We've got a good shot at supplying one of the big pool-equipment companies with a cordless tracked pool cleaner under their name. They want 20,000 a year and will reopen the price every spring, so I need parts plus assembly at about €180 to start, with room to come down. It should crawl over floor and walls at about 0.2 m/s, down to 3 m deep, scrubbing as it goes, and run 1.5 hours on a charge. The electrics need IP68, and the label will say 180 W peak. They'd like 220 litres a minute through the filter, and it has to catch grit down to 0.2 mm and hold 1 kg of wet debris. Their charger stays: 25.2 V, 3 A, with a keyed two-pole plug for an M12 x 1 panel socket.

The carton gives you 480 mm long, 450 wide and 300 high, and it mustn't weigh over 8.5 kg dry, because people of all ages will haul it out. Coming out full of water it puts about 120 N on whatever they hold. They'll then rest it on the pool's edge (120 N on its underside), bang it down on one rear corner (250 N) and lean on top of it (250 N). Anything the owner opens should survive a careless 20 N push. Nothing thicker than 6 mm may reach the pump's moving parts from outside.

The owner empties the filter beside the pool, without tools and without turning the machine over. It lives in sun and chlorine all summer. How you build it and who makes what is up to you, but show me where the money goes.

# The design

**What water and owners do to it**

1. Two sets of loads count. Under water it must hang on a wall by its own pump, so its weight in water matters more than its dry weight; 3 m of depth is 29 kPa. On land the cases are 120 N on the handle, 120 N under the belly, 250 N on a rear wheel, 250 N on the deck and 20 N on whatever the owner opens: lid, basket lid and port cap.

**Fitting it under 300 mm**

2. Motors and battery go in front, the filter basket behind, both between the tracks. Stacking them loses: box 85, basket with its handle 196, belly 14 and fins 5 make 300 mm before any lid.

3. Only one box is sealed; the hull floods. A dry hull of about 330 x 390 x 150 mm holds 19 litres and would float a 7.7 kg machine. Two gearmotors lie crosswise in the box, the battery lies behind them and the pump motor stands in a tower of the cover.

**Keeping the box dry**

4. Each of the three shafts leaves through two 6 x 16 x 5 lip seals with grease between them. A 3 mm silicone cord, squeezed by a fifth, seals the flange under 16 screws. At 3 m the water presses on the cover with 29 kPa x 210 x 117.5 mm = 720 N. Four ribs 17 mm high keep the pump's tower upright, since the impeller has only 1.5 mm at its tips.

**One motor for each side**

5. A 12-tooth pinion drives 78 inner teeth in the front wheel, and the front brush's gear runs in the same teeth. Separate brush motors would add two 320 g motors and four shaft seals, which the price rules out.
   - Needed at one wheel, with estimated brush loads: front brush half 0.3 x 6.5 = 1.95 N m, rear half 0.2 x 53/28 = 0.38, climbing 1.7 N x 0.0725 m = 0.12, together 2.5 N m before friction in the track and at the brush's gear.
   - Given: 0.5 N m x 6.5 x 0.9 = 2.9 N m, a thin margin that is to be tested.
   - Speed: 165 / 6.5 = 25.4 rpm on the band's 145 mm circle, or 0.19 m/s.

6. The front brush's fins run at 165 rpm x π x 92 mm = 0.8 m/s, four times the travel, so they scrub. The rear wheel is small enough for its brush to sit on the same axle and reach the floor, which saves a gear and a bearing set. Those fins move at 0.23 m/s and mostly roll.

7. The tracks have no tensioner. They are moulded 2 % short: 8 MPa x 146 mm² x 0.02 = 23 N in each run. When new, the slack run stays taut up to a pull of 46 N, and the rated torque pulls with 2.9 / 0.0725 = 40 N. How much tension the EPDM loses over a summer is to be measured.

**Hanging on a wall**

8. Four foam floats lift about 5.6 N and leave a weight of about 1.8 N in water. Jet and suction, less the fins' push, press the tracks on with 5.3 + 3.4 - 1.2 = 7.5 N. At full speed, with 1.6 N of drag, a climb needs a friction of 3.4 / 7.5 = 0.45. With 1.2 N less lift, half speed would already need as much; without floats, full speed would need about 1.2. These forces are estimates still to be tested.

**How much pump the price buys**

9. The pump motor gives 0.12 N m at 2,775 rpm, or 35 W, for an estimated 155 litres a minute. Without the grid under the impeller it would be 160: the grid adds about 0.2 kPa to the 3 kPa that the rest of the water's way takes, and so costs 3 % of the flow. Reaching 220 takes (220/155)³ = 2.9 times the power: about 100 W and 5.7 A. With 2 A for the tracks, 8 Ah would last 1 hour. A fourth string of cells would bring that to 1.4 hours, but adds six cells and 0.3 kg. I keep the smaller pump and report the shortfall.

10. The customer's 25.2 V charger fixes six cells in series; three in parallel give 8 Ah. The current limits are 2.1 A for each track and 2.4 A for the pump.

**Dirt in, dirt out**

11. Water enters a 160 x 20 mm throat, lifts a silicone flap and leaves through 520 cm² of 180 micron mesh. A lip behind the inlet ends 4 mm above a flat floor, so it adds no drag there, at the cost of some leakage. The basket lifts out through the deck, under a lid that opens by 110 degrees.

12. The outlet grille has two rows of bars, the lower under the slots of the upper. The way between them is 3.7 mm across and 3.5 up, or 5.1 mm. The grille's foot is caught between deck and duct: if it unclipped, a finger could reach the impeller, which is cleaned with the top unscrewed instead. From below, with the basket out, a grid in the filter housing's cover keeps fingers off; its slots are 5.5 mm wide.

**Hard handling**

13. The handle is a bar across the front, over a mouth 148 x 35 mm. A ribbed lower half closes it to a grip of 27 x 24 mm.

14. The centre brush support bears under a web of the chassis. On its screwed foot alone, 120 N x 56 mm on a section of 14 x 4.8 mm gives 125 MPa, and ASA would break.

15. The rear wheel's 20 mm hollow journal sees 250 N x 25 mm over 590 mm³, or 11 MPa. Crossed ribs in the chassis's tail take the twist.

**Materials and making at 20,000 a year**

- ASA for the body, panels and wheel covers, which lie in the sun. The body is widest at its waist, so it parts there into lower shell and band; shoulder ring and deck follow above.
- Flame-retardant PC-ABS round the battery; acetal wheels, the front ones on HDPE bushes; glass-filled PBT gears; PP basket and brush cores.
- All of these are injection moulded, with draft. The chassis needs a slide on each side for axles and bearing seats.
- Wheels, tracks, rings and covers fit both sides, and one mould makes all four brush cores. Only the side panels need a mirrored pair.
- Tracks are EPDM, cured as closed loops. The box, basket and throat seals are pressed silicone. Flat meshes are die-cut and welded in; the suction strip is cut from an extruded profile.
- Bought: motors, battery, shaft seals, plain bushes, O-rings, foam tape, connectors, the power button and A4 screws.

**Assembly and service**

1. Fit seals, motors, battery and board, close the box and test it with air, by itself.
2. Fit bushes, side panels, drain flap, strip and throat seal to the chassis; screw in the box.
3. Add the filter housing and its cover, the impeller, the basket and the lower shell.
4. Join band, shoulder ring, deck and lid. Two differently coded M12 plugs connect charging socket and button; then screw the top on. No cable crosses a moving joint.
5. Fit brushes, gears and wheels, stretch on the tracks, add rings and covers, and screw the cap on the charging socket.

The brush sleeves are slit and change in place.

**Check against the brief**

- Size: met, 434 x 403 x 265 mm in a carton of 480 x 450 x 300. Mass: 7.7 kg by estimate against a limit of 8.5, to be weighed.
- Run time: met on paper, 8 Ah / 4 A = 2 hours with every motor at its rating, for the 1.5 asked.
- Speed: met on the floor at 22.2 V, with 0.19 m/s; missed as the battery empties, with 0.16 m/s at 19 V. That needs a faster gearmotor, which costs torque, or the buyer's agreement. Not shown on walls: the tracks must find a friction of (1.8 + 1.6) / 7.5 = 0.45, to be measured on wet pool walls.
- Peak power: not shown yet. With every drive at its limit on a full battery it is 6.6 A x 25.2 V = 166 W; a pump limit of 3 A would make it 181 W, 1 W over the label. Whether the other 14 W cover the board and the limits' tolerance is to be measured.
- Charger: met in voltage and current, 6 x 4.2 = 25.2 V through a keyed two-pole M12 x 1 socket for 5 A. Its key must be checked against the customer's plug.
- Flow: missed, about 155 of 220 litres a minute. Will the buyer take that, or pay for the larger pump, the fourth string and a label above 180 W, with 1.4 hours on a charge?
- Grit: met by the mesh, 180 microns; leakage past the seals and the drain flap to be tested. Debris: room for an estimated 2.3 litres; 1 kg to be tested.
- 6 mm limit: met with the basket in or out, 5.1 mm through the grille and 5.5 mm through the grid. Neither comes out without unscrewing the top.
- Emptying without tools, from above: met, as the lid's catches, the basket's handle and its latches all work by hand.
- IP68 at 3 m: to be tested, with the cover's sag and the impeller's gap.
- A summer of sun and chlorine: to be tested, above all on the acetal wheels and brush discs, which strong chlorine attacks.
- Walls: to be tested. Near an empty battery the friction needed rises to about 0.6, so walls are cleaned first.
- Handle, pool edge, rear corner, deck, open lid, basket lid and port cap: to be tested as whole assemblies. Only the rear journal and the brush support's foot without its web are worked out; the web, handle, deck, hinge arms, basket lid and cap still need their sums.
- €180, and where it goes: missed, as nothing is costed yet. Two drive motors, the small pump, 18 cells and shared moulds serve it; 125 screws work against it. Parts and assembly must be priced line by line, with what can come off each spring.
- Also weak: at the peak torque of 6 N m a track pulls with 83 N and its slack run goes loose, so tooth jumping must be tested. The rear brush scrubs little.

**What comes next**

The model below has neither prices nor the larger pump. Both matters hold up its release, and so do the speed near an empty battery and the open tests above.

1. Cost the machine.
2. Get the buyer's answer on the pump and on the speed near an empty battery.

design.py (build123d, millimetres) builds the pieces and their assembly, and ends with product, the parts list, where each made piece names the folder of its shop programs. Its other words: bodies: what moves as one, the first standing still; joins: how the copies of a body hold; joints: a tree, each at 0 in the pose drawn; after: joints that move first; holds_by: the pair that keeps a setting, or hand, or load; stops: copies that meet at the end of a range; couples: gears, screws, belts and cables; cables: drawn only; order: each copy with the way it comes from, and how far; show: about six seconds of the product at work; comes_out: pulls right out; limbs: a latch, tab or flap that bends as part of its piece; yearly: how many are made in a year; spec: the ratings, loads, sizes and flows of such a product; drives: what moves each axis; tools: tool points with their payload. Part 1 of 3:

FILE: design.py
"""Cordless tracked pool cleaner. x runs to its left side, the front faces -y, the front axle is at y = 0; heights count from the tracks' tread."""
import math

from build123d import *


WALL, DRAFT = 2.7, 0.6
PILOT, CLEAR, BOSS = 2.8, 3.9, 7  # for 3.5 mm thread-forming screws
SMALL_PILOT, SMALL_CLEAR, SMALL_BOSS = 2.3, 3.2, 6  # for 2.9 mm
LARGE_PILOT, LARGE_CLEAR, LARGE_BOSS = 3.4, 4.6, 8.4  # for 4.2 mm

# Tracks and wheels
FRONT_R, REAR_R, WHEELBASE = 75, 41, 306
TRACK_IN, TRACK_OUT = 152, 195
LUGS, LUG_H, BAND = 46, 4.3, 2.5
COGS, COG_H, COG_BED = 113, 6.5, 1  # the band is thicker by COG_BED under its cogs
FRONT_TEETH, REAR_TEETH = 53, 28
# The track is drawn and moulded at its free length. The sprockets stand STRETCH into it, and so stretch it by 19 mm, or 2 %.
# That is 23 N in each run of 146 mm2 at 8 MPa: the slack run stays taut up to a pull of 46 N, and the rated torque pulls with 40.
STRETCH = 3  # fitted, the tread lies so much further out
WHEEL_X, RING_X, SKIRT_X, COVER_X = 149, 191, 183, 191.5
RING_LUG, RING_SCREW_IN = 2, 5.2
FRONT_HOOK_R, REAR_HOOK_R = 57.3, 20.3
FRONT_COVER_R, REAR_COVER_R = 58.6, 27
STUB_D, STUB_END, STUB_BOSS_X, BUSH_X, BUSH_D = 28, 178, 172, 144, 32.4
SPAN = math.hypot(WHEELBASE, FRONT_R - REAR_R)
SLANT = math.degrees(math.atan2(FRONT_R - REAR_R, WHEELBASE))
FRONT_AXLE, REAR_AXLE = (0, FRONT_R), (WHEELBASE, REAR_R)

# Gears: the motor's pinion and the brush's gear run in a ring of inner teeth in the front wheel
MODULE, PINION_TEETH, RING_TEETH, SHIFT, BACKLASH, GEAR_W = 1.5, 12, 78, 0.3, 0.25, 8
RATIO = RING_TEETH / PINION_TEETH
CENTRES = MODULE * (RING_TEETH - PINION_TEETH) / 2
HEX, GEAR_X = 12, 147.5
GEAR_BUSH, REAR_BUSH = (14, 16, 12, 22, 1), (20, 23, 11.5, 30, 1.5)  # bore, outside, length, and the flange's diameter and thickness
END_PLAY = 0.3
MOTOR_AXLE = (CENTRES, FRONT_R)
BRUSH_AXLE = (-math.sqrt(CENTRES**2 - (FRONT_R - REAR_R) ** 2), REAR_R)
BEARINGS = [(at, bush, face - END_PLAY - bush[4]) for at, bush, face in ((MOTOR_AXLE, GEAR_BUSH, GEAR_X), (BRUSH_AXLE, GEAR_BUSH, GEAR_X), (REAR_AXLE, REAR_BUSH, WHEEL_X))]  # with the end of each boss

# Brushes
BRUSH_R, SLEEVE_R, CORE_R, CORE_BORE_R, FIN_T = 46, 30.5, 28, 26, 1.2
# The fins, of 50 Shore A, reach 2 below the stretched tracks and fold under about 1.2 N in all, so that the robot runs on its tracks.
FIN_BEND = BRUSH_R - REAR_R  # They are drawn unbent, and the robot stands so much higher on their tips
BRUSH_IN, BRUSH_OUT, FIN_ROWS, TABS, SLIT = 8, 122, 16, 6, 1
DISC_T, SPIGOT, KEY_W, HEX_FLOOR_X, HUB_NOSE_X = 2.5, 12, 3, 118, 133
CHANNEL_THROAT, CHANNEL_W, CHANNEL_R, CHANNEL_LIP, CHANNEL_WALL = 4.2, 7, 22.8, 2, 1.5  # it takes the sleeve's beaded edges
SUPPORT_T, PIN_D, SUPPORT_REACH, SUPPORT_SCREWS, FOOT_T, FOOT_W = 10, 12, 49, (58, 72), 4.8, 14
WEB_Z, SHOULDER = 78, (4, 32)  # each support's shoulder bears under a web of the chassis

# Chassis
SIDE_X, CHEEK_X, BELLY_Z, TUB_FRONT, TUB_REAR, TUB_CORNER = 136, 132.6, 14, 13, 290, 30
FLOOR_Z = BELLY_Z + WALL
DRUM_R, DRUM_X, HOOD_R, HOOD_EDGE, HUMP_R = 66, 147.7, 56, 16.5, 50
HOOD_VENTS, TAIL_R, TAIL_BAYS = (30, 70), 19, (240, 266, 292)
INLET_Y, INLET_W, INLET_L, INLET_R, THROAT_Z, THROAT_T, KEEL_Y, SKID_X = 200, 20, 160, 3.5, 32, 2.3, 140, 75
STRIP_Y, STRIP_XS, DRAIN_Y, DRAIN_XS = 222, (-100, -50, 0, 50, 100), 238, (-78, -52, -26, 26, 52, 78)
STRIP_L, STRIP_SECTION = 224, [(4.5, 0), (-8.5, 0), (-8.5, -2), (-6, -11.5), (-5.2, -11.5), (-7.6, -2), (4.5, -2)]
FLOOD_X, FLOOD_YS, STAND_OFF = 124, (70, 130, 190), 1.3
PANEL_POSTS, PANEL_JOINT_X, PANEL_X = ((102, 42), (102, 88), (216, 48)), 160, 194.5
LUG_X, LUG_YS, HOOD_SCREW, HOOD_PAD_Z = 142, (122, 232), (102, -1), 131.5

# Body: each outline is a rounded square (half width, front, rear, fullness)
WAIST, SEAM, CREASE, RIM = (167, -63, 331, 3), (165.3, -60, 328.5, 3), (153.5, -47.5, 314, 3.3), (126.5, -20.5, 288, 3.4)
HEM, COLLAR, SHELF = (161, -54, 325, 3), (130, -44, 287, 4), (127, -26, 285, 3)
WAIST_Z, WAIST_FALL, SEAM_Z, SEAM_FALL, HEM_Z, HEM_FALL = 177.3, 0.093, 200, 0.05, 162, 0.172
CHIN_Z, CHIN_R = 121.5, 272
GRIP_BAR_X, MOUTH_X, MOUTH_Z0, MOUTH_Z1, POCKET_BACK = 84, 74, 188, 223, 12
RING_SCREWS = ((97, -19, 221), (136, 58, 224), (138, 185, 217), (70, 296, 200))  # x, y and height of the joint
DECK_SCREWS, RIM_SCREW = ((102, 74, 224), (102, 128, 216)), (45, 279.5, 193.5)
HANDLE_X, HANDLE_R, HANDLE_T, HANDLE_SCREW, HANDLE_RIBS = 71, 12, 2.5, (46, -31, 232), (-58, -34, -12, 12, 34, 58)

# Deck: a piece of a sphere
DECK_R, DECK_Y, DECK_Z, DECK_T, LEDGE_DROP, PLATEAU_H = 560, 38, 251.5, 2.5, 3, 3.5
PUMP_Y, GRILLE_R, PLATEAU_R, PLATEAU_X, PLATEAU_FRONT = 128, 30, 39, 44, 76
PORT, PORT_R, PORT_Z, NUT_H, CAP_THREAD, CAP_DEEP = (71, 37), 20.5, 249.5, 2, 6.3, 8.3
LID_Y, LID_OPEN = 106, 110
HINGE_X, HINGE_Y, HINGE_Z, HINGE_PIN, EYE_R = 62, 80, 239, 6, 4
ARM_W, ARM_R, ARM_DEEP, ARM_KNEE, ARM_HEEL, ARM_PAD = 11, 27.4, 15, -112.2, -141, 3.4
ARM_SCREWS, ARM_WELL_Z = ((137, 228.5), (196, 215)), 200  # y and height of each seat, and where the screws' wells begin
KEEPER_Z, KEEPER_T, KEEPER_PITCH, KEEPER_W = HINGE_Z - HINGE_PIN / 2 - 0.2, 3.5, 17, 7
CATCH_X, CATCH_Y, CATCH_Z, CATCH_BEND = 115.4, 150, 202, 4
SWITCH, SWITCH_Z, WELL_D = (-88, 152), 226, 22
GRILLE_Z, DUCT_Z, DUCT_FOOT, DUCT_BORE, DUCT_SCREW_R = 228, 226, 197, 57, 39
GRILLE_BORE_R, GRILLE_PROUD, BAR_PITCH, BAR_FOOT, GUARD_TOP = 26, 1.5, 11, 11.5, 8
GRILLE_FOOT_R, GRILLE_KEY_H = 32, 1.3
GRIP_FRONT, GRIP_FRONT_R, GRIP_REAR, GRIP_REAR_R, GRIP_CROWN_R = 252, 82, 269, 88, 330
RECESS_X, RECESS_Y, GRIP_SCREW, GRIP_X, GRIP_H, GRIP_T, VENT = 31, 249, (53, 243.5), 71, 8.5, 2.8, (60, 130)

# Sealed box, motors and battery
BOX_X, BOX_FRONT, BOX_REAR, BOX_Z, FLANGE_Z, BOX_WALL = 105, 29.5, 147, 30, 112, 3
FLANGE_W, GROOVE_AT, SCREW_AT, CORD = 13.5, 4.3, 9.8, 3
BOX_FEET = [(x, y) for x in (-85, 85) for y in (45, 132)]
BOX_SEAT, BOX_SEAT_PLAY = BOSS + 0.8, 1.4  # the play takes up the unequal shrinkage of box and chassis
FLANGE_SCREWS = [(x, y) for x in (-110, -66, -22, 22, 66, 110) for y in (BOX_FRONT - SCREW_AT, BOX_REAR + SCREW_AT)] + [(s * (BOX_X + SCREW_AT), y) for s in (-1, 1) for y in (76, 116)]
MOTOR_X, SEAT_T, MOTOR_PCD, MOTOR_PILOT, SHAFT_D, SHAFT_FLAT = 103, 3.5, 31, 12, 6, 5
GEARBOX_D, GEARBOX_L, CAN_D, CAN_L, ENCODER_L, SHAFT_L, FLAT_L = 37, 24.5, 36, 50, 12, 28, 12
SEAL_OD, SEAL_W, SEALS = 16, 5, 2  # two lip seals in tandem on each shaft, packed with grease
PUMP_Z, PUMP_L, PUMP_SHAFT_L, PUMP_FLAT_L, IMPELLER_D, BLADE_SWEEP, BLADES = 171, 58, 44, 14, 54, 96, 3
BLADE_PITCH, BLADE_FAIRING = (34, 76), (0.7, 0.2, 0, 0, 0.15, 0.4, 0.7)  # from the leading to the trailing edge; the fairing comes off each face
PACK, PACK_Y, CRADLE_X, CRADLE_DY, CRADLE_Z, PAD_T = (168, 69, 38), 108, 96, 20, 45, 2
BOARD, BOARD_HOLES, BOARD_T, BOARD_Z = (152, 66), (142, 56), 1.6, 81
BULKHEAD, BULKHEAD_D, BULKHEAD_FACE, BULKHEAD_TAIL, PLUG_REACH, PLUG_L, RIB_H = (80, 116), 16, 10, 9, 8.5, 43, 7
BULKHEAD_RING, BULKHEAD_GROOVE = (17, 1.5), 1.15  # the O-ring under each bulkhead socket's flange, and the depth of its groove
COVER_RIBS = ((16, 17), (44, 17), (96, RIB_H))  # x and height; the tall ones keep the pump's tower upright under the water's pressure

# Floats under the deck and the shelf. With them, and with no air left in it, the robot rights itself and weighs 1.8 N in the water, about 100 mm behind its front axle.
FLOAT, FLOAT_PEGS, PEG_D, FLOAT_Y, FLOAT_Z = (90, 56, 82), 50, 4, 54, 240
SIDE_FLOAT, SIDE_FLOAT_AT, REAR_FLOAT_AT = (82, 30, 42), (140.5, 182, 184), (0, 302, 163)  # a third side float lies across the tail

# Filter housing: it leads the pump's suction to the basket
HOUSING_GAP, HOUSING_T, HOUSING_Z, BAY_R, BAY_Z = 7, 2.3, 173, 38, 134
BAY_SCREWS, FOOT_SCREW = ((29, 117), (55, 149)), (109.4, 206)
GRID_Z, GRID_H, GRID_T, GRID_PITCH = 194.2, 6, 1.6, 7  # the grid under the impeller, from its upper face
BAY_FOOT_Z, BAY_FOOT_D, BAY_WELL_D = 124, 10.6, 6.6  # the bay stands on four hollow feet between the ribs of the box's cover
TAPE_T, TAPE_GAP, O_RING, O_RING_GAP, TOWER_RING, DUCT_RING, DUCT_RING_Z = 3, 2, 2.5, 2, 44, 62, 200  # each seal, and the gap in which it is squeezed
WIPER_T, WIPER_GAP, WIPER_PRESS, GROMMET_T, GROMMET_GRIP = 0.7, 2.2, 0.4, 1, 1.9  # the silicone lips round the basket and in its chimney

# Filter basket
BASKET_X, BASKET_FRONT, BASKET_REAR, BASKET_CORNER, BASKET_Z0, BASKET_Z1, BASKET_WALL = 108, 171, 264, 60, 23, 190, 2
BASKET_LEAN, CHIMNEY_Z, CHIMNEY_ROOM, MESH_T = 5.4, 52, 6, 0.3
WINDOW_H, WINDOW_BAR, WINDOW_ROWS, MESH_Z, MESH_LAP = 41, 5, 3, 99.5, 3  # 520 cm2 of mesh in all
FRONT_WINDOWS, REAR_WINDOWS, CORNER_WINDOW, CORNER_ARC = (4, 43), (2, 38), 36, 89  # columns and their width
FLOOR_WINDOW, FLOOR_WINDOW_XS, FLOOR_WINDOW_Y = (24, 17), (19, 47), 232
LATCH_Y, LATCH_W, LATCH_ROOT, LATCH_TOP, LATCH_BEND, LUG_W, LUG_Z, LUG_BITE = 191, 18, 182, 211, 5, 10, 205, 1.6
BAIL_Y, BAIL_W, BAIL_SPAN, BAIL_ROOM, BAIL_SILL, BAIL_T, BAIL_RIB, AIR_VENT = 198, 16, 88, 20.5, 2, 2.5, 4, (80, 182)
FLAP_PEGS, FLAP_PEG_Y, FLAP_PEG_D, FLAP_T, PEG_HEAD = range(-72, 73, 24), INLET_Y - 13.5, 3.2, 1.5, (5.6, 1.2)
FLAP_Y, FLAP_ROOT_Y = INLET_Y - 1, FLAP_PEG_Y + 4.5  # the flap's middle, and where it bends: ahead of the stream from the throat


def tan(degrees):
    return math.tan(math.radians(degrees))


def polar(r, degrees, centre=(0, 0)):
    return centre[0] + r * math.cos(math.radians(degrees)), centre[1] + r * math.sin(math.radians(degrees))


def both(points):
    """The points and their mirror images across the robot's middle."""
    return [(s * p[0], *p[1:]) for p in points for s in (1, -1)]


def post(x, y, root, tip, d, draft=DRAFT):
    """A drafted round boss or core along z, d across at its tip."""
    h = abs(tip - root)
    return Solid.make_cone(d / 2 + h * tan(draft), d / 2, h, Plane((x, y, root), z_dir=(0, 0, tip - root)))


def pin(x, y, z0, z1, d):
    return Solid.make_cylinder(d / 2, abs(z1 - z0), Plane((x, y, min(z0, z1))))


def pilot(x, y, mouth, floor, d):
    """A cored hole for a screw, d across at its mouth."""
    return post(x, y, mouth, floor, d - 2 * abs(floor - mouth) * tan(DRAFT))


def block(x0, x1, y0, y1, z0, z1):
    return Solid.make_box(abs(x1 - x0), abs(y1 - y0), abs(z1 - z0), Plane((min(x0, x1), min(y0, y1), min(z0, z1))))


def rib(a, b, root, tip, t, draft=DRAFT):
    """A drafted rib along z between two points of the plan, t thick at its root."""
    way = Vector(b[0] - a[0], b[1] - a[1], 0)
    plane = Plane(((a[0] + b[0]) / 2, (a[1] + b[1]) / 2, root), x_dir=way, z_dir=(0, 0, tip - root))
    return Solid.extrude_taper(Face.make_rect(way.length, t, plane), Vector(0, 0, tip - root), draft)


def prism(points, plane, half):
    """A polygon on a plane, extruded by half to each side."""
    return Solid.extrude(Face(Wire.make_polygon([plane.from_local_coords((u, v, -half)) for u, v in points])), plane.z_dir * 2 * half)


def axle(side, x, at, angle=0):
    """The frame of a part on a cross axis: its z points outward on that side, its x lies at angle from rearward toward up."""
    return Plane((side * x, *at), x_dir=(0, *polar(1, angle)), z_dir=(side, 0, 0)).location


def drum(at, r, half):
    return Solid.make_cylinder(r, 2 * half, Plane((-half, *at), x_dir=(0, 0, -1), z_dir=(1, 0, 0)))


def ease(value, low, high):
    t = min(max((value - low) / (high - low), 0), 1)
    return t * t * (3 - 2 * t)


def inset(outline, by):
    return outline[0] - by, outline[1] + by, outline[2] - by, outline[3]


def on_outline(outline, degrees):
    """The point of a rounded square at that angle from straight ahead."""
    half, front, rear, full = outline
    c, s = polar(1, degrees)
    r = (abs(c) ** full + abs(s) ** full) ** (-1 / full)
    return round(half * r * s, 9), (front + rear) / 2 - (rear - front) / 2 * r * c


def loop(points, steps=None):
    """The left and right half of a closed curve, from the points of its left half, front to rear."""
    steps = steps or [1] * (len(points) - 1)
    ways = [Vector(points[1][0] / steps[0], 0, 0), Vector(-points[-2][0] / steps[-1], 0, 0)]
    left = Edge.make_spline(points, ways, parameters=[sum(steps[:k]) for k in range(len(points))], scale=False)
    return left, left.mirror(Plane.YZ)


def ring(outline, height, up=0):
    """A rounded square that follows a height: a number, or a function of x and y."""
    plan = [on_outline(outline, 7.5 * k) for k in range(25)]
    return loop([(x, y, (height(x, y) if callable(height) else height) + up) for x, y in plan])


def band(a, b):
    """The faces between two rings."""
    if a[0].common_plane(b[0]) is None:
        return [Face.make_surface_from_curves(p, q) for p, q in zip(a, b)]
    small, large = sorted((Wire(a), Wire(b)), key=lambda w: w.length)
    return [Face(large, [small])]


def skin(rings, closed=False):
    """A solid through rings, ruled from one to the next; a list among them is one smooth stretch. Closed, it is a hoop of that section; otherwise its flat ends are capped."""
    runs = [r if isinstance(r, list) else [r] for r in rings]
    faces = [f for run in runs if len(run) > 1 for half in zip(*run) for f in Shell.make_loft([Wire([e]) for e in half]).faces()]
    faces += [f for a, b in zip(runs, runs[1:] + runs[:closed]) for f in band(a[-1], b[0])]
    faces += [] if closed else [Face(Wire(runs[0][0])), Face(Wire(runs[-1][-1]))]
    return Solid(Shell(faces)).fix()


def waist_z(x, y):
    return WAIST_Z - WAIST_FALL * y


def seam_z(x, y):
    return SEAM_Z - SEAM_FALL * y


def crease_z(x, y):
    return 238 - 0.087 * y - (y - 134) ** 2 / 3150


def rim_z(x, y):
    return 252.2 - (y - 24) ** 2 / 2900


def hem_z(x, y):
    """The lower edge of the body: it falls with the tracks, and dips to a chin over the hood."""
    slope, chin = HEM_Z - HEM_FALL * y, CHIN_Z + CHIN_R - math.sqrt(CHIN_R**2 - x * x)
    return min(slope, chin) - max(6 - abs(slope - chin), 0) ** 2 / 24


def deck_z(x, y, drop=0):
    return DECK_Z - DECK_R + math.sqrt((DECK_R - drop) ** 2 - x * x - (y - DECK_Y) ** 2)


def lug_z(y):
    return round(HEM_Z - HEM_FALL * y - 3)


def dome(drop):
    """All that lies under the deck's surface, lowered by drop."""
    return Solid.make_sphere(DECK_R - drop, Plane((0, DECK_Y, DECK_Z - DECK_R), x_dir=(0, 0, -1), z_dir=(1, 0, 0)))


def under(z, fall):
    return prism([(-300, z + 300 * fall), (600, z - 600 * fall), (600, -100), (-300, -100)], Plane.YZ, 400)


def hood_point(r):
    return polar(r, 180 - HOOD_EDGE, FRONT_AXLE)


# ---------------------------------------------------------------- chassis

def tub(by):
    """The tub's outer form, or the form that lies by inside it, open at the top."""
    top, lean = 175, tan(DRAFT) * (175 - BELLY_Z)
    low, half = BELLY_Z + by, SIDE_X - 1.3 * by
    with BuildPart() as form:
        add(prism([(TUB_FRONT + by, low), (TUB_REAR - 5 - by, low), (TUB_REAR + 3 - by, top), (TUB_FRONT + by - lean, top)], Plane.YZ, SIDE_X))
        if by:
            add(prism([(-half, 0), (half, 0), (half + lean * by / WALL, top), (-half - lean * by / WALL, top)], Plane.XZ, 400), mode=Mode.INTERSECT)
        fillet([e for e in form.edges() if e.center().Y > TUB_REAR - 20 and e.length > 100 and abs(e.center().X) > 100], TUB_CORNER - by)
        add(over_brush(HUMP_R + by, SIDE_X + 5), mode=Mode.SUBTRACT)
        fillet(form.edges().filter_by(Axis.X).group_by(Axis.Z)[0], 5 - by)
    return form.part


def over_brush(r, half):
    """The room of the rear brush, open downward."""
    with BuildPart() as room:
        with BuildSketch(Plane.YZ):
            with BuildLine():
                start, end = polar(r, 177, REAR_AXLE), polar(r, 90, REAR_AXLE)
                ThreePointArc(start, polar(r, 135, REAR_AXLE), end)
                Polyline(end, (400, end[1]), (400, -20), (start[0] - (start[1] + 20) * tan(3), -20), start)
            make_face()
        extrude(amount=half, both=True)
    return room.part


def under_hood(r, back):
    """The room of the front brush: under the hood and ahead of the tub."""
    wall = TUB_FRONT + back - tan(DRAFT) * (FRONT_R + r - BELLY_Z)
    with BuildPart() as room:
        with BuildSketch(Plane.YZ):
            with BuildLine():
                end = (wall, FRONT_R + math.sqrt(r * r - wall * wall))
                ThreePointArc(hood_point(r), polar(r, 120, FRONT_AXLE), end)
                Polyline(end, (TUB_FRONT + back + tan(DRAFT) * (BELLY_Z + 60), -60), (-140, -60), (-140, FRONT_R), (-DRUM_R, FRONT_R), hood_point(HOOD_R), hood_point(r))
            make_face()
        extrude(amount=SIDE_X, both=True)
    return room.part


def side_holes():
    """What the side cores leave open in the tub's left wall."""
    holes = [axle(1, 0, at) * pin(0, 0, CHEEK_X - 2, end + 1, bush[1] - 0.06) for at, bush, end in BEARINGS]
    return holes + [axle(1, 0, at) * post(0, 0, PANEL_JOINT_X + 1, CHEEK_X - 2, LARGE_CLEAR) for at in PANEL_POSTS]


def tail_ribs(root, tip):
    """Two flanges and crossed ribs, which take the twist of the overhung rear wheel."""
    edge, bays = TAIL_R - 1.3, [y - WHEELBASE for y in TAIL_BAYS]
    flanges = [rib((bays[0], s * edge), (0, s * edge), root, tip, 2.4) for s in (1, -1)]
    crosses = [rib((a, s * edge), (b, -s * edge), root, tip - 0.5, 2) for a, b in zip(bays, bays[1:]) for s in (1, -1)]
    return flanges + crosses + [rib((x, -edge), (x, edge), root, tip - 0.2, 2.2) for x in (bays[0] + 0.5, bays[-1] + 0.5, -1.2)]


def chassis_side():
    """All that stands out from the left wall: gear drum, stub axle, bearing bosses, posts and lugs."""
    root = SIDE_X - 1
    with BuildPart() as stub:
        with BuildSketch(Plane.XZ):
            Polygon((DRUM_R - WALL - 0.5, root), (DRUM_R - 0.5, root), (DRUM_R - 0.7, DRUM_X), (DRUM_R - WALL - 0.3, DRUM_X), align=None)
        revolve(axis=Axis.Z)
        add(post(0, 0, root, STUB_END, STUB_D - 0.6))
        add(post(0, 0, STUB_END, SIDE_X, STUB_D - 5.8), mode=Mode.SUBTRACT)
        add(post(0, 0, root, STUB_BOSS_X, LARGE_BOSS))
        add([rib(polar(3, a), polar(STUB_D / 2 - 1.2, a), root, STUB_BOSS_X - 1, 2.2) for a in range(45, 360, 90)])
        add([rib(polar(STUB_D / 2 - 1, a), polar(22, a), root, BUSH_X + 1.5 * (a % 180 == 90), 2.4) for a in range(30, 360, 60)])  # the two tall ones key the bush
        add(pilot(0, 0, STUB_BOSS_X, SIDE_X + 1, LARGE_PILOT), mode=Mode.SUBTRACT)
    with BuildPart() as side:
        add(axle(1, 0, FRONT_AXLE) * stub.part)
        add([axle(1, 0, at) * post(0, 0, root, end, bush[1] + 5.5) for at, bush, end in BEARINGS])
        add([axle(1, 0, REAR_AXLE) * r for r in tail_ribs(root, BEARINGS[2][2] - 1)])
        add([axle(1, 0, at) * post(0, 0, root, PANEL_JOINT_X, LARGE_BOSS + 1.6) for at in PANEL_POSTS])
        for y in LUG_YS:
            z = lug_z(y)
            add(axle(1, 0, (y, z - 1.5)) * rib((-7, 0), (7, 0), root, LUG_X + 6, 3, 0.1))
            add([prism([(root, z - 1), (LUG_X + 6, z - 1), (LUG_X + 6, z - 4), (root, z - 24)], Plane.XZ.offset(-y - dy), 0.9) for dy in (-6, 6)])
            add([pin(LUG_X, y, z - 4, z + 1, CLEAR), block(LUG_X, LUG_X + 7, y - CLEAR / 2, y + CLEAR / 2, z - 4, z + 1)], mode=Mode.SUBTRACT)
    return side.part


def below_hem():
    """All that lies just under the body's hem."""
    chin = Solid.make_cylinder(CHIN_R + 1.6, 150, Plane((0, -80, CHIN_Z + CHIN_R), x_dir=(0, 0, 1), z_dir=(0, 1, 0)))
    return (under(HEM_Z - 0.4, HEM_FALL) & under(HEM_Z - 7, 0.075)) - chin


def support_screws():
    return [(0, BRUSH_AXLE[0] + d) for d in SUPPORT_SCREWS] + [(0, WHEELBASE - d) for d in SUPPORT_SCREWS]


def make_chassis():
    lean = 130 * tan(DRAFT)
    cheeks = prism([(-CHEEK_X - lean, 0), (CHEEK_X + lean, 0), (CHEEK_X, 130), (-CHEEK_X, 130)], Plane.XZ, 400)
    with BuildPart() as hood:
        add(drum(FRONT_AXLE, DRUM_R, SIDE_X))
        add(drum(FRONT_AXLE, DRUM_R + 1, CHEEK_X) - (drum(FRONT_AXLE, HOOD_R, CHEEK_X) & block(-140, 140, -70, TUB_FRONT + 1, FRONT_R, 140)), mode=Mode.SUBTRACT)
        add(under_hood(HOOD_R - WALL, 0) & cheeks, mode=Mode.SUBTRACT)
    with BuildPart() as tail:
        with BuildSketch(Plane.YZ):
            with Locations(REAR_AXLE):
                Circle(TAIL_R)
                Rectangle(56, 2 * TAIL_R, align=(Align.MAX, Align.CENTER))
        extrude(amount=SIDE_X, both=True)
        add(cheeks, mode=Mode.SUBTRACT)
    with BuildPart() as chassis:
        add(tub(0) & below_hem())
        add(prism([(0, 126), (TUB_FRONT - 1.2, 126), (TUB_FRONT - 0.8, 165), (0, 165)], Plane.YZ, SIDE_X + 1), mode=Mode.SUBTRACT)  # draft above the hood
        add([hood.part, tail.part])
        add(tub(WALL), mode=Mode.SUBTRACT)
        side = chassis_side()
        add([side, side.mirror(Plane.YZ)])
        add([h for hole in side_holes() for h in (hole, hole.mirror(Plane.YZ))], mode=Mode.SUBTRACT)
        # a web hangs between the halves of each brush, and backs its support
        add(rib((0, -50), (0, TUB_FRONT + 0.5), 130, WEB_Z, 3.2) & drum(FRONT_AXLE, HOOD_R - 1, 5))
        add(rib((0, WHEELBASE - 40), (0, TUB_REAR - 3), 92, WEB_Z, 2.6) & drum(REAR_AXLE, HUMP_R + 1, 5))
        with BuildSketch(Plane.XY.offset(FRONT_R + HOOD_R - WALL - 2)):  # vents at the hood's crown let its air out under the body
            with Locations(both([(x, 0) for x in HOOD_VENTS])):
                SlotOverall(24, 6)
        extrude(amount=WALL + 3, mode=Mode.SUBTRACT)
        add([post(x, y, HOOD_PAD_Z - 2, HOOD_PAD_Z, 11) for x, y in both([HOOD_SCREW])])
        add([pin(x, y, HOOD_PAD_Z - 10, HOOD_PAD_Z - 2.6, 8) for x, y in both([HOOD_SCREW])], mode=Mode.SUBTRACT)
        add([pin(x, y, HOOD_PAD_Z - 5, HOOD_PAD_Z, CLEAR) for x, y in both([HOOD_SCREW])], mode=Mode.SUBTRACT)
        # suction throat, drain slots and skids
        extrude(round_inlet(THROAT_T, FLOOR_Z), amount=THROAT_Z - FLOOR_Z, taper=1)
        extrude(round_inlet(0, BELLY_Z), amount=THROAT_Z, taper=1, mode=Mode.SUBTRACT)
        fillet(chassis.edges(Select.LAST).group_by(Axis.Z)[0], INLET_R)  # a rounded mouth lets the stream fill the throat
        with BuildSketch(Plane.XY.offset(BELLY_Z)):
            with Locations([(x, DRAIN_Y) for x in DRAIN_XS]):
                RectangleRounded(22, 12, 3)
            with Locations(both([(FLOOD_X, y) for y in FLOOD_YS])):  # these flood and drain the hull round the filter housing
                RectangleRounded(8, 30, 3)
        extrude(amount=WALL, mode=Mode.SUBTRACT)
        # the skids run lengthwise only and have ramps, so that the way to the inlet is open
        low = FRONT_R - DRUM_R
        for x, front, rear in ((SKID_X, 44, 186), (0, KEEL_Y - 40, KEEL_Y + 24), (-SKID_X, 44, 186)):
            add(rib((x, front), (x, rear), BELLY_Z + 1, low, 2.6) & prism([(front, BELLY_Z + 1), (front + 20, low), (rear - 20, low), (rear, BELLY_Z + 1)], Plane.YZ, SIDE_X))
        add(post(0, KEEL_Y, BELLY_Z + 1, low, 6))  # foot of the sprue
        # seats of the sealed box and of the basket
        add([post(x, y, FLOOR_Z - 1, FLOOR_Z + 2.5, BOSS + 5) for x, y in BOX_FEET])
        right_front, right_rear, left_front, left_rear = BOX_FEET
        with BuildSketch(Plane.XY.offset(FLOOR_Z)):  # one seat places the box, a slotted one squares it, and the rear two are wide
            with Locations(left_front):
                Circle(BOX_SEAT / 2)
            with Locations(right_front):
                SlotOverall(BOX_SEAT + BOX_SEAT_PLAY, BOX_SEAT)
            with Locations(left_rear, right_rear):
                Circle((BOX_SEAT + BOX_SEAT_PLAY) / 2)
        extrude(amount=3, mode=Mode.SUBTRACT)
        add([pin(*foot, BELLY_Z, FLOOR_Z, CLEAR if foot == left_front else LARGE_CLEAR) for foot in BOX_FEET], mode=Mode.SUBTRACT)
        add([rib((x, BASKET_FRONT + 4), (x, 214), FLOOR_Z - 1, BASKET_Z0, 2) for x in (-90, 90)])
        screws = [(x, STRIP_Y) for x in STRIP_XS] + support_screws()
        add([post(x, y, FLOOR_Z - 1, BASKET_Z0, SMALL_BOSS) for x, y in screws])
        add([post(x, STRIP_Y, BELLY_Z + 1, BELLY_Z - STAND_OFF, SMALL_BOSS - 0.4) for x in STRIP_XS])  # the strip seats on these, through the drain flap
        add([pilot(x, y, BELLY_Z - STAND_OFF, BASKET_Z0, SMALL_PILOT) for x, y in screws], mode=Mode.SUBTRACT)
        foot = (HOUSING_Z - FLOOR_Z) * tan(1) + 0.3  # a lip that steadies the filter housing's foot
        lip = Solid.extrude(Pos(0, 0, FLOOR_Z - 1) * (housing_plan(-foot) - housing_plan(-foot - 1.8)), (0, 0, 5)) & block(-120, 120, 160, 249, 0, 30)
        add(lip - [pin(x, y, BELLY_Z, BASKET_Z0, BOSS + 2) for x, y in both([FOOT_SCREW])])
        add([post(x, y, FLOOR_Z - 1, FLOOR_Z + TAPE_GAP, SMALL_BOSS - 0.4) for x, y in both([FOOT_SCREW])])
        add([pin(x, y, BELLY_Z, BASKET_Z0, SMALL_CLEAR) for x, y in both([FOOT_SCREW])], mode=Mode.SUBTRACT)
    return chassis.part


# ---------------------------------------------------------------- body shells

def lower_wall(by):
    """The lower shell's wall from the waist down and round the hem, by inside its surface."""
    return [ring(inset(WAIST, by), waist_z), [ring(inset(HEM, by - 3.4), hem_z, 4.5 + by / 3), ring(inset(HEM, 0.7 * by - 2.3), hem_z, 1.2 + 0.7 * by), ring(inset(HEM, by / 3), hem_z, by)]]


def make_lower_shell():
    outside, inside = lower_wall(0), lower_wall(WALL)
    lip = [ring(inset(WAIST, WALL - 0.05), waist_z, 3), ring(inset(WAIST, 1.6), waist_z, 3), ring(inset(WAIST, 1.5), waist_z)]
    with BuildPart() as shell:
        add(skin([*outside, ring(inset(COLLAR, 1), hem_z), ring(inset(COLLAR, 0.9), hem_z, WALL), inside[1][::-1], *lip], closed=True))
        # the collar stands on the hood
        collar = skin([ring(inset(COLLAR, -1.2), hem_z, 2.2), ring(inset(COLLAR, -0.4), hem_z, -36), ring(inset(COLLAR, 1), hem_z, -36), ring(inset(COLLAR, 1.7), hem_z, 2.2)], closed=True)
        add((collar & block(-140, 140, -60, TUB_FRONT - 2, 100, 170)) - drum(FRONT_AXLE, HOOD_R + 0.2, 140))
        for x, y in both([(LUG_X, y) for y in LUG_YS]):
            add(post(x, y, lug_z(y) + 6.5, lug_z(y), 10))
            add(post(x, y, lug_z(y) + 12, lug_z(y) + 3, BOSS + 0.6), mode=Mode.SUBTRACT)
            add(pin(x, y, lug_z(y), lug_z(y) + 4, CLEAR), mode=Mode.SUBTRACT)
    return shell.part


def mouth():
    """The handle's opening in the front."""
    waist = seam_z(0, SEAM[1] + 6)
    with BuildPart() as opening:
        with BuildSketch(Plane.XZ.offset(20)) as outline:
            Polygon((-MOUTH_X + 3, MOUTH_Z0), (MOUTH_X - 3, MOUTH_Z0), (MOUTH_X, waist), (MOUTH_X - 1.5, MOUTH_Z1), (-MOUTH_X + 1.5, MOUTH_Z1), (-MOUTH_X, waist), align=None)
            fillet(outline.vertices().group_by(Axis.Y)[-1], 10)
            fillet(outline.vertices().group_by(Axis.Y)[0], 13)
        extrude(amount=140)
    return opening.part


def pocket(by):
    """The hand's room behind the mouth, grown by by: its floor sweeps up to the deck."""
    low, top = MOUTH_Z0 - 0.3 - by, 262
    with BuildPart() as room:
        with BuildSketch(Plane.YZ) as side:
            Polygon((-90, low), (POCKET_BACK - 4 + by, low), (POCKET_BACK + 8 + by, top), (-90, top), align=None)
            fillet(side.vertices().group_by(Axis.Y)[0].sort_by(Axis.X)[-1], 28 + by)
        extrude(amount=MOUTH_X + 10, both=True)
        add(prism([(-MOUTH_X + 0.5 - by, low - 1), (MOUTH_X - 0.5 + by, low - 1), (MOUTH_X + 1 + by, top + 1), (-MOUTH_X - 1 - by, top + 1)], Plane.XZ, 100), mode=Mode.INTERSECT)
        fillet([e for e in room.edges() if abs(e.center().X) > 50 and e.center().Y > -89 and e.center().Z < top - 1], 10 + by)
    return room.part


def behind_bar():
    """What the shoulder ring and the deck leave free above the belt."""
    return prism([(-70, 170), (-70, 202), (-50.5, 202), (-39.5, 228), (-30, 238), (-17, 244), (40, 244), (40, 170)], Plane.YZ, GRIP_BAR_X + 2) - (dome(-30) - dome(10.6))


def front_bay(by):
    """The room behind the front of the belt, by inside its surface, as wide as the handle."""
    with BuildPart() as bay:
        with BuildSketch(Plane.XY.offset(180)):
            with BuildLine():
                half, front, rear, full = inset(SEAM, by)
                edge = Spline([(x, (front + rear) / 2 - (rear - front) / 2 * (1 - abs(x / half) ** full) ** (1 / full)) for x in [GRIP_BAR_X * k / 4 for k in range(-4, 5)]])
                Polyline(edge @ 1, (GRIP_BAR_X, 40), (-GRIP_BAR_X, 40), edge @ 0)
            make_face()
        extrude(amount=75, dir=(0, 0, 1))
    return bay.part


def shell_screws():
    return both([*RING_SCREWS, *DECK_SCREWS, RIM_SCREW])


def side_float_pegs():
    """The pegs of the side floats and of the one across the tail, with the height of each seat."""
    return both([(SIDE_FLOAT_AT[0], SIDE_FLOAT_AT[1] + way * FLOAT_PEGS / 2, SIDE_FLOAT_AT[2]) for way in (-1, 1)] + [(FLOAT_PEGS / 2, *REAR_FLOAT_AT[1:])])


def brackets():
    """Two gussets under each of the deck's towers, from the band's wall."""
    under_tower = lambda start, z: [(start, z + 3), (start, z - 8), (start + 44, z - 20), (start + 90, z - 20), (start + 90, z + 3)]
    ribs = []
    for x, y in [(x, y + dy) for x, y, _ in DECK_SCREWS for dy in (-8, 8)]:
        ribs.append(rib((x - 8, y), (x + 70, y), seam_z(x, y), seam_z(x, y) - 21, 1.9) & prism(under_tower(x - 5, seam_z(x, y)), Plane.XZ.offset(-y), 3))
    for x, y in [(RIM_SCREW[0] + dx, RIM_SCREW[1]) for dx in (-7, 7)]:
        ribs.append(rib((x, y - 7), (x, y + 60), seam_z(x, y), seam_z(x, y) - 21, 1.9) & prism(under_tower(y - 5, seam_z(x, y)), Plane.YZ.offset(x), 3))
    return ribs + [r.mirror(Plane.YZ) for r in ribs]


def belt_columns():
    return both([(LUG_X, y, lug_z(y) + 3) for y in LUG_YS] + [(*HOOD_SCREW, HOOD_PAD_Z)])


def belt_cores(by=0):
    """The hollows of the belt's towers, open downward, and of its columns, open upward, grown by by."""
    towers = [post(x, y, seam_z(x, y) - 5, z - 2.5 + by / 2, 7.8 + by) for x, y, z in shell_screws()]
    return towers, [post(x, y, seam_z(x, y) + 1, z + 16.5 - by / 2, 6 + by) for x, y, z in belt_columns()]


def make_belt():
    """The band between waist and seam, with a shelf that carries ring, deck and chassis, and the handle's pocket."""
    wall = [ring(WAIST, waist_z, 0.3), ring(SEAM, seam_z, -0.3), ring(inset(SEAM, WALL + 1.4), seam_z, -0.3)]
    lip = [ring(inset(SEAM, WALL + 2), seam_z, 1.7), ring(inset(SEAM, WALL + 3.4), seam_z, 1.7), ring(inset(SEAM, WALL + 3.5), seam_z, -0.3)]
    inside = [ring(SHELF, seam_z, -0.3), ring(inset(SHELF, -0.1), seam_z, -3), ring(inset(SEAM, WALL), seam_z, -3), ring(inset(WAIST, WALL + 0.2), waist_z, 3.3), ring(inset(WAIST, 1.6), waist_z, 3.3), ring(inset(WAIST, 1.2), waist_z, 0.3)]
    shelf = under(SEAM_Z - 0.3, SEAM_FALL) - under(SEAM_Z - 3, SEAM_FALL)
    within = skin([ring(inset(WAIST, 2), waist_z, 3.4), ring(inset(SEAM, 1.5), seam_z, -1)])
    towers, (tower_cores, column_cores) = shell_screws(), belt_cores()
    with BuildPart() as belt:
        add(skin(wall + lip + inside, closed=True))
        add(front_bay(WALL + 0.7), mode=Mode.SUBTRACT)
        add((pocket(WALL) - pocket(0)) & behind_bar() & (front_bay(1.5) + within))
        add([mouth(), block(-15, 15, -70, WAIST[1] + 3.5, 175, waist_z(0, WAIST[1]) + 1.6)], mode=Mode.SUBTRACT)  # with a drain slot under it
        # towers under ring and deck, columns down to the chassis
        add([shelf & block(x - math.copysign(9, x), math.copysign(132, x), y - 10, y + 10, 170, 220) for x, y, _ in both(DECK_SCREWS)])
        add([shelf & block(x - 9, x + 9, y - 7, y + 8, 170, 220) for x, y, _ in both([RIM_SCREW])] + [gusset & within for gusset in brackets()])
        for x, y, z in side_float_pegs():  # seats and pegs of the side floats
            add([rib((x - 10, y), (x + 10, y), seam_z(x, y) - 1.5, z, 1.7), post(x, y, seam_z(x, y) - 1.5, z - 28, PEG_D - 0.3)])
        add([post(x, y, seam_z(x, y) - 1.6, z, 12) for x, y, z in towers] + [post(x, y, seam_z(x, y) - 1.6, z + 14, 10) + post(x, y, z + 15, z, BOSS) for x, y, z in belt_columns()])
        add(tower_cores + column_cores + [pin(x, y, z - 3, z, CLEAR) for x, y, z in towers] + [pilot(x, y, z, z + 14.5, PILOT) for x, y, z in belt_columns()], mode=Mode.SUBTRACT)
    return belt.part


def shoulder(by):
    """The shoulder ring's surface from seam to rim, by inside it. It swells to a bar over the handle and is hollowed beside it."""
    fronts = [0, 18, 34, 45, 56, 66, 74, 79, 82, 84, 86, 88, 90, 94, 100]
    steps = [b - a for a, b in zip(fronts, fronts[1:])] + [13] + [24] * 17

    def plan(outline):
        half, front, rear, full = outline
        sweep = lambda x: math.degrees(math.atan2(x / half, (1 - (x / half) ** full) ** (1 / full)))
        first = sweep(fronts[-1])
        return [on_outline(outline, a) for a in [sweep(x) for x in fronts] + [first + (180 - first) * (k + 0.55) / 17.55 for k in range(18)]]

    def stretch(s):
        points = []
        for (x0, y0), (x1, y1) in zip(plan(inset(CREASE, 0.85 * by)), plan(inset(RIM, 0.6 * by - 2))):
            bar = (1 - ease(x0, GRIP_BAR_X - 3, GRIP_BAR_X + 4)) * (y0 < 0)
            bow = 7 * bar + (1 - bar) * (3.5 * ease(y0, -10, 70) + 1.5 * ease(y0, 150, 280) - 1.5)
            z0, z1 = crease_z(x0, y0) - 0.55 * by, rim_z(x1, y1) - 0.2 - by - 4.5 * (1 - ease(x1, 34, 58)) * (y1 < 0)
            points.append((x0 + s * (x1 - x0), y0 + s * (y1 - y0), z0 + s * (z1 - z0) + 4 * bow * s * (1 - s)))
        return loop(points, steps)

    def edge(back, down):
        return loop([(x, y, rim_z(x, y) - down - 4.5 * (1 - ease(x, 34, 58)) * (y < 0)) for x, y in plan(inset(RIM, back))], steps)

    foot = loop([(x, y, seam_z(x, y)) for x, y in plan(inset(SEAM, by))], steps)
    return foot, [stretch(k / 3) for k in range(4)], edge


def make_shoulder_ring():
    (foot, outside, edge), (inner_foot, inside, _), (middle_foot, middle, _) = shoulder(0), shoulder(WALL), shoulder(WALL / 2)
    with BuildPart() as cover:
        add(skin([foot, outside, edge(-0.1, 0), edge(0, 3), inside[::-1], inner_foot], closed=True))
        add(mouth(), mode=Mode.SUBTRACT)
        room = skin([middle_foot, middle, edge(0, 70)], closed=True)
        add([(post(x, y, z + 32, z, BOSS) - pilot(x, y, z, z + 15, PILOT)) & room for x, y, z in both(RING_SCREWS)])
        add([(post(x, y, z + 24, z, BOSS) - pilot(x, y, z, z + 12.8, PILOT)) & room for x, y, z in both([HANDLE_SCREW])])
    return cover.part


def handle_form(by):
    """The underside of the handle, or the form that lies by inside it: it runs rearward from the mouth's edge and rounds up to the rim."""
    r, back = HANDLE_R - by, 1.6 + HANDLE_R
    corner = [ring(inset(RIM, r * math.cos(math.radians(a)) - back), MOUTH_Z1 + HANDLE_R - r * math.sin(math.radians(a))) for a in (90, 67.5, 45, 22.5, 2)]
    hoop = skin([ring(inset(RIM, -40), MOUTH_Z1 + by), corner, ring(inset(RIM, -1 - by), 256), ring(inset(RIM, -40), 256)], closed=True)
    return hoop & prism([(s * (HANDLE_X - by + tan(DRAFT) * up), MOUTH_Z1 + up) for s, up in ((1, -1), (1, 35), (-1, 35), (-1, -1))], Plane.XZ.offset(30), 40)


def make_handle_grip():
    """Closes the bar from below to a rounded grip, 27 by 24; its ribs pass the fingers' load to the shoulder ring."""
    foot, inside, edge = shoulder(WALL + 0.25)
    with BuildPart() as grip:
        add(handle_form(0))
        add(handle_form(HANDLE_T), mode=Mode.SUBTRACT)
        add([rib((x, -55), (x, -10), MOUTH_Z1 + 1, 254, 1.8) & handle_form(1) for x in HANDLE_RIBS])
        for x, y, z in both([HANDLE_SCREW]):
            add(post(x, y, MOUTH_Z1 + 1, z, BOSS + 4.6) & handle_form(1))
            add([post(x, y, MOUTH_Z1 - 1, z - HANDLE_T, BOSS + 0.6), pin(x, y, MOUTH_Z1, z, CLEAR)], mode=Mode.SUBTRACT)
        add(skin([foot, inside, edge(0, 70)], closed=True), mode=Mode.INTERSECT)
    return grip.part


# ---------------------------------------------------------------- deck

def rim_foot(by):
    return ring((RIM[0] - 14 + by, RIM[1] + 14 - by, RIM[2] - 19 + by, RIM[3]), rim_z, -42)


def within_rim(by):
    """The basin inside the rim, grown by by."""
    return skin([ring(inset(RIM, 23), 176), rim_foot(by), ring(inset(RIM, 2.9 - by), rim_z, -1), ring(inset(RIM, 2.8 - by), 270)])


def plateau(by):
    """The raised centre round the outlet, grown by by."""
    foot = Plane.XY.offset(230)
    with BuildPart() as form:
        with BuildSketch(foot) as outline:
            with BuildLine():
                corner, side = (PLATEAU_X + 2.5 + by, PLATEAU_FRONT - 2 - by), polar(PLATEAU_R + 1 + by, 7, (0, PUMP_Y))
                Polyline((-side[0], side[1]), (-corner[0], corner[1]), corner, side)
                ThreePointArc(side, (0, PUMP_Y + PLATEAU_R + 1 + by), (-side[0], side[1]))
            make_face()
            fillet(outline.vertices().group_by(Axis.Y)[0], 10 + by)
        extrude(amount=30, dir=(0, 0, 1))
        draft(form.faces().sort_by(Axis.Z)[1:-1], foot, 6)
    return form.part


def funnel(by):
    """The handle's way up through the deck, with its rolled lip, grown by by."""
    form = lambda half, rear: (half + by, -75, rear + by, 4.5)
    return skin([ring(form(70, 13.5), 225), [ring(form(71, 14), deck_z, -7 - by / 2), ring(form(73, 17), deck_z, -2.2 - by), ring(form(76, 23.5), deck_z, 0.5 - by)], ring(form(76.5, 24), 265)])


def ahead_of_lid(by):
    return prism([(-60, 200), (LID_Y + 1.5 + by, 200), (LID_Y - 0.5 + by, 270), (-60, 270)], Plane.YZ, 140)


def basket_plan(by, z=BASKET_Z1):
    """The basket's outline at that height, grown by by."""
    side, back = by - (BASKET_Z1 - z) * tan(1), by - (BASKET_Z1 - z) * tan(BASKET_LEAN)
    with BuildSketch() as plan:
        Polygon((-BASKET_X - side, BASKET_FRONT - side), (BASKET_X + side, BASKET_FRONT - side), (BASKET_X + side, BASKET_REAR + back), (-BASKET_X - side, BASKET_REAR + back), align=None)
        fillet(plan.vertices().group_by(Axis.Y)[-1], BASKET_CORNER + by)
        fillet(plan.vertices().group_by(Axis.Y)[0], 6 + by)
    return plan.face()


def duct_screws():
    return [polar(DUCT_SCREW_R, a, (0, PUMP_Y)) for a in (20, 160, 270)]


def keepers():
    """Where the hinges' bearings lie: one on each side of each arm."""
    return [x + way * (ARM_W + KEEPER_W + 0.7) / 2 for x in (HINGE_X, -HINGE_X) for way in (-1, 1)]


def keeper_screws():
    return [(x, HINGE_Y + way * KEEPER_PITCH / 2) for x in keepers() for way in (-1, 1)]


def arm_screws():
    return both([(HINGE_X, y, z) for y, z in ARM_SCREWS])


def hanging(x, y, z, d, hole, drop):
    """A screw boss that hangs from the deck's sphere at that drop down to z."""
    top = deck_z(x, y, drop)
    return (post(x, y, top + 3, z, d) & dome(drop - 1)) - pilot(x, y, z, top - 0.3, hole)

def make_deck():
    rim = [ring(inset(RIM, 0.4), rim_z, -3), ring(inset(RIM, 0.45), rim_z, 0.2), ring(inset(RIM, 2.2), rim_z, 0.2), ring(inset(RIM, 3.3), rim_z, -2), rim_foot(0), rim_foot(DECK_T)]
    with BuildPart() as centre:
        add(dome(-PLATEAU_H) & plateau(0))
        fillet(centre.faces().filter_by(GeomType.SPHERE).edges(), 1.8)
    with BuildPart() as top:
        add([dome(LEDGE_DROP) & block(-140, 140, -60, 300, 178, 270), dome(0) & ahead_of_lid(0)])
        add(centre.part)
    with BuildPart() as underside:
        add([dome(LEDGE_DROP + DECK_T) & block(-150, 150, -70, 310, 170, 270), dome(DECK_T) & ahead_of_lid(-DECK_T), dome(DECK_T - PLATEAU_H) & plateau(-DECK_T)])
        add(funnel(DECK_T) - dome(10), mode=Mode.SUBTRACT)
    with BuildPart() as deck:
        add([top.part & within_rim(1.2), skin(rim, closed=True)])
        add(underside.part, mode=Mode.SUBTRACT)
        add(funnel(0), mode=Mode.SUBTRACT)
        # boss of the charging port
        with BuildPart(mode=Mode.PRIVATE) as port:
            add(post(*PORT, PORT_Z - 12, PORT_Z, 2 * PORT_R, 2))
            fillet(port.edges().group_by(Axis.Z)[-1], 1.5)
        add(port.part - dome(DECK_T - 0.5))
        add([post(*PORT, PORT_Z - 14, PORT_Z - DECK_T, 2 * (PORT_R - DECK_T), 2), pin(*PORT, PORT_Z - 5, PORT_Z, 12.2)], mode=Mode.SUBTRACT)
        # outlet collar
        add(post(0, PUMP_Y, 258, GRILLE_Z, 2 * GRILLE_R + 5) & dome(1 - PLATEAU_H))
        add(post(0, PUMP_Y, GRILLE_Z, 258, 2 * GRILLE_R - 0.1), mode=Mode.SUBTRACT)
        vent = [polar(r, 300, (0, PUMP_Y)) for r in (GRILLE_R - 2, GRILLE_R + 5)]  # a slot lets the air under the deck out beside the grille
        add(rib(*vent, GRILLE_Z - 1, 256, 4) & dome(DECK_T - PLATEAU_H + 0.3), mode=Mode.SUBTRACT)
        # filter bay, hinge slots and catches
        add(Solid.extrude(Pos(0, 0, 190) * basket_plan(1), (0, 0, 60)), mode=Mode.SUBTRACT)
        slot = [(LID_Y - 6, 220), (BASKET_FRONT, 220), (BASKET_FRONT, 255), (LID_Y - 0.5, 255), (LID_Y - 0.5, HINGE_Z), (LID_Y - 6, HINGE_Z)]
        add([prism(slot, Plane.YZ.offset(x), ARM_W / 2 + 1) for x in (HINGE_X, -HINGE_X)], mode=Mode.SUBTRACT)
        add([block(s * (CATCH_X - 4), s * (CATCH_X + 0.3), CATCH_Y - 8, CATCH_Y + 16, 210, 235) for s in (1, -1)], mode=Mode.SUBTRACT)
        add([rib((x, 134), (x, 212), 236, 206, 2) & dome(LEDGE_DROP + 1) for x in (BASKET_X + 2.2, -BASKET_X - 2.2)])  # beams beside the bay
        add([rib((s * (CATCH_X + 1.15), CATCH_Y - 8), (s * (CATCH_X + 1.15), CATCH_Y + 8), deck_z(CATCH_X, CATCH_Y, 1), CATCH_Z, 2.4) & dome(LEDGE_DROP + 0.5) for s in (1, -1)])
        add([rib((x - ARM_W, LID_Y - 2.2), (x + ARM_W, LID_Y - 2.2), 249, HINGE_Z, 3) & dome(1) for x in (HINGE_X, -HINGE_X)])  # stops of the open lid
        for x in keepers():  # hinge cradles, open downward
            add(rib((x, HINGE_Y - 21), (x, LID_Y - 2), 249, HINGE_Z, 2.8) & dome(1))
            add(Pos(x, 0, 0) * drum((HINGE_Y, HINGE_Z), HINGE_PIN / 2 + 0.15, 3), mode=Mode.SUBTRACT)
        add([hanging(x, y, KEEPER_Z, SMALL_BOSS + 0.6, SMALL_PILOT, DECK_T) for x, y in keeper_screws()])
        add([pilot(x, y, KEEPER_Z, KEEPER_Z + 6.5, SMALL_PILOT) for x, y in keeper_screws()], mode=Mode.SUBTRACT)
        # well of the power button
        add(post(*SWITCH, 240, SWITCH_Z - DECK_T, WELL_D + 2 * DECK_T) & dome(LEDGE_DROP + 1))
        add([post(*SWITCH, 240, SWITCH_Z, WELL_D), pin(*SWITCH, SWITCH_Z - 4, SWITCH_Z, 16.2)], mode=Mode.SUBTRACT)
        add([hanging(x, y, z, BOSS, PILOT, DECK_T + LEDGE_DROP * (y > LID_Y)) for x, y, z in both(DECK_SCREWS)])
        for x, y, z in both(DECK_SCREWS[1:]):  # gussets
            add([rib((x - dx, y - dy), (x + dx, y + dy), 242, z + 5, 2) & dome(LEDGE_DROP + 1) - pin(x, y, z, 242, PILOT + 1) for dx, dy in ((0, 20), (18, 0))])
        add([post(x, y, z + 30, z, BOSS) - within_rim(1.2) - (pilot(x, y, z, z + 22, PILOT) - within_rim(DECK_T)) for x, y, z in both([RIM_SCREW])])  # bosses behind the filter bay
        # seat and pegs of the float
        add(rib((-FLOAT[0] / 2 + 8, FLOAT_Y), (FLOAT[0] / 2 - 8, FLOAT_Y), 253, FLOAT_Z, 1.7) & dome(1))
        add([post(x, FLOAT_Y, 253, FLOAT_Z - 28, PEG_D - 0.3) & dome(1) for x in (-FLOAT_PEGS / 2, FLOAT_PEGS / 2)])
        in_wall = dome(LEDGE_DROP + 1) + (dome(1 - PLATEAU_H) & plateau(-1))
        add([(post(x, y, 258, DUCT_Z, SMALL_BOSS) & in_wall) - pilot(x, y, DUCT_Z, DUCT_Z + 8.5, SMALL_PILOT) for x, y in duct_screws()])
    return deck.part


def recess(by):
    """The finger recess at the rear of the lid, grown by by."""
    form = lambda half, front, rear: (half + by, front - by, rear + by, 2.6)
    return skin([ring(form(RECESS_X - 10, RECESS_Y - 3, RECESS_Y + 12), 197 - by), ring(form(RECESS_X, RECESS_Y - 22, RECESS_Y + 14), deck_z, 0.5), ring(form(RECESS_X + 0.5, RECESS_Y - 23, RECESS_Y + 15), 240)])


def arm_screw_holes():
    """Holes and wells of the screws in a hinge arm."""
    upright = lambda y, z, d, long: Solid.make_cylinder(d / 2, long, Plane((y - HINGE_Y, z - HINGE_Z, 0), z_dir=(0, -1, 0)))
    return [upright(y, z + 0.5, SMALL_CLEAR, ARM_PAD + 1) + upright(y, z - ARM_PAD, SMALL_BOSS, z - ARM_PAD - ARM_WELL_Z) for y, z in ARM_SCREWS]


def make_hinge_arm():
    """A goose neck that reaches from the lid under the deck. Its z is the hinge's axis, its x points rearward."""
    outer, half = ARM_R + ARM_DEEP, ARM_W / 2
    (near, high), (far, low) = [(y - HINGE_Y, z - HINGE_Z) for y, z in ARM_SCREWS]
    with BuildSketch() as outline:
        with BuildLine():
            behind, ahead, top = polar(EYE_R, ARM_KNEE + 85), polar(EYE_R, ARM_HEEL - 85), polar(ARM_R, -10)
            ThreePointArc(behind, polar(EYE_R, 55), ahead)
            Line(ahead, polar(outer, ARM_HEEL))
            ThreePointArc(polar(outer, ARM_HEEL), polar(outer, -90), polar(outer, -38))
            Polyline(polar(outer, -38), (near + 6, high - ARM_DEEP - 1), (far + 6, low - 8), (far + 6, low), (far - 6, low), (near + 6, high), (near - 6, high), top)
            ThreePointArc(top, polar(ARM_R, -60), polar(ARM_R, ARM_KNEE))
            Line(polar(ARM_R, ARM_KNEE), behind)
        make_face()
        fillet(outline.vertices().sort_by_distance(polar(outer, -38))[0], 12)
    with BuildSketch() as pockets:
        Circle(outer - 3)
        Circle(ARM_R + 3, mode=Mode.SUBTRACT)
        Polygon((0, -1.5), polar(99, ARM_HEEL + 1), polar(99, -80), polar(99, -14.5), align=None, mode=Mode.INTERSECT)
        Polygon(polar(4.6, -145), polar(ARM_R, -138), polar(ARM_R, -118), polar(4.6, -106), align=None)
        Polygon((41, -11.2), (39, -17), (33.5, -24.5), (near - 5.5, -23.2), (near - 5.5, high - 3), align=None)
        Polygon((near + 7, high - 3), (near + 7, high - ARM_DEEP + 1.5), (far - 7, low - 4.6), (far - 7, low - 2.6), align=None)
    with BuildPart() as arm:
        extrude(outline.face(), amount=half, dir=(0, 0, 1))
        draft(arm.faces().sort_by(Axis.Z)[1:-1], Plane.XY, DRAFT)
        extrude(Pos(0, 0, half) * pockets.sketch, amount=half - 1.4, dir=(0, 0, -1), taper=1, mode=Mode.SUBTRACT)
        add(post(0, 0, 0, half + KEEPER_W, HINGE_PIN - 0.16))
        add(post(0, 0, half + KEEPER_W, 1.2, 2.4), mode=Mode.SUBTRACT)
        mirror(about=Plane.XY)
        add(arm_screw_holes(), mode=Mode.SUBTRACT)
    return arm.part


def catch(s):
    """A springy tongue at the lid's edge, whose barb clicks under the deck."""
    top = deck_z(CATCH_X, CATCH_Y, 1.7)
    section = [(-2.8, top), (-0.5, top), (-0.2, CATCH_Z), (1, CATCH_Z - 0.8), (1, CATCH_Z - 1.5), (-0.7, CATCH_Z - 4.5), (-2.1, CATCH_Z - 4.5)]
    return prism([(s * (CATCH_X + x), z) for x, z in section], Plane.XZ.offset(-CATCH_Y), 5) & rib((-130, CATCH_Y), (130, CATCH_Y), top + 1, CATCH_Z - 5, 9.8)


def catch_windows():
    """The notches through which the barbs are formed."""
    return [block(s * (CATCH_X - 0.5), s * (CATCH_X + 12), CATCH_Y - 5.5, CATCH_Y + 5.5, CATCH_Z - 1.2, 240) for s in (1, -1)]


def lid_groove(by):
    """A fine groove that follows the lid's front edge, grown by by."""
    line = lambda out: pin(0, PUMP_Y, 225, 258, 2 * (PLATEAU_R + 15.5 + out)) + block(-130, 130, 90, LID_Y + 17 + out, 225, 258)
    return line(1 + by) - line(-by) - dome(1 + by)


def make_lid():
    with BuildPart() as lid:
        add((dome(0.4) - dome(LEDGE_DROP - 0.1)) & block(-130, 130, LID_Y + 1.6, 290, 185, 260))
        add(within_rim(-0.9), mode=Mode.INTERSECT)
        add(plateau(0.8), mode=Mode.SUBTRACT)
        add(lid_groove(0), mode=Mode.SUBTRACT)
        add([pin(x, y, 230, 250, 4) for x, y in both([VENT])] + [Solid.extrude(crescent(GRIP_X + 8, -0.6), (0, 0, 40)) - dome(1.1)], mode=Mode.SUBTRACT)
        add(catch_windows() + [post(*SWITCH, 224, 240, WELL_D)], mode=Mode.SUBTRACT)  # with a finger hole over the power button
        add(recess(2.2) & dome(1.7))
        add(recess(0), mode=Mode.SUBTRACT)
        back = (0, GRIP_REAR - GRIP_REAR_R)  # the recess's back wall runs on up inside the grip
        across = 2 * (GRIP_REAR_R - GRIP_T - 1.3)
        add(((post(*back, 190, 225, across) - post(*back, 225, 190, across - 3)) & rib((-44, 260), (44, 260), 190, 225, 30) & grip_crown(GRIP_T + 0.4)) - dome(1.7))
        add([catch(1), catch(-1)] + [hanging(x, y, z, SMALL_BOSS, SMALL_PILOT, LEDGE_DROP - 0.1) for x, y, z in arm_screws()])
        for x, y in both([GRIP_SCREW]):
            add(post(x, y, deck_z(x, y, 0), grip_seat() - 2, 11) & dome(1.7))
            add([post(x, y, deck_z(x, y, -3), grip_seat(), SMALL_BOSS + 0.6), pin(x, y, grip_seat() - 3, grip_seat(), SMALL_CLEAR)], mode=Mode.SUBTRACT)
    return lid.part


def grip_seat():
    return round(deck_z(*GRIP_SCREW) - 7)
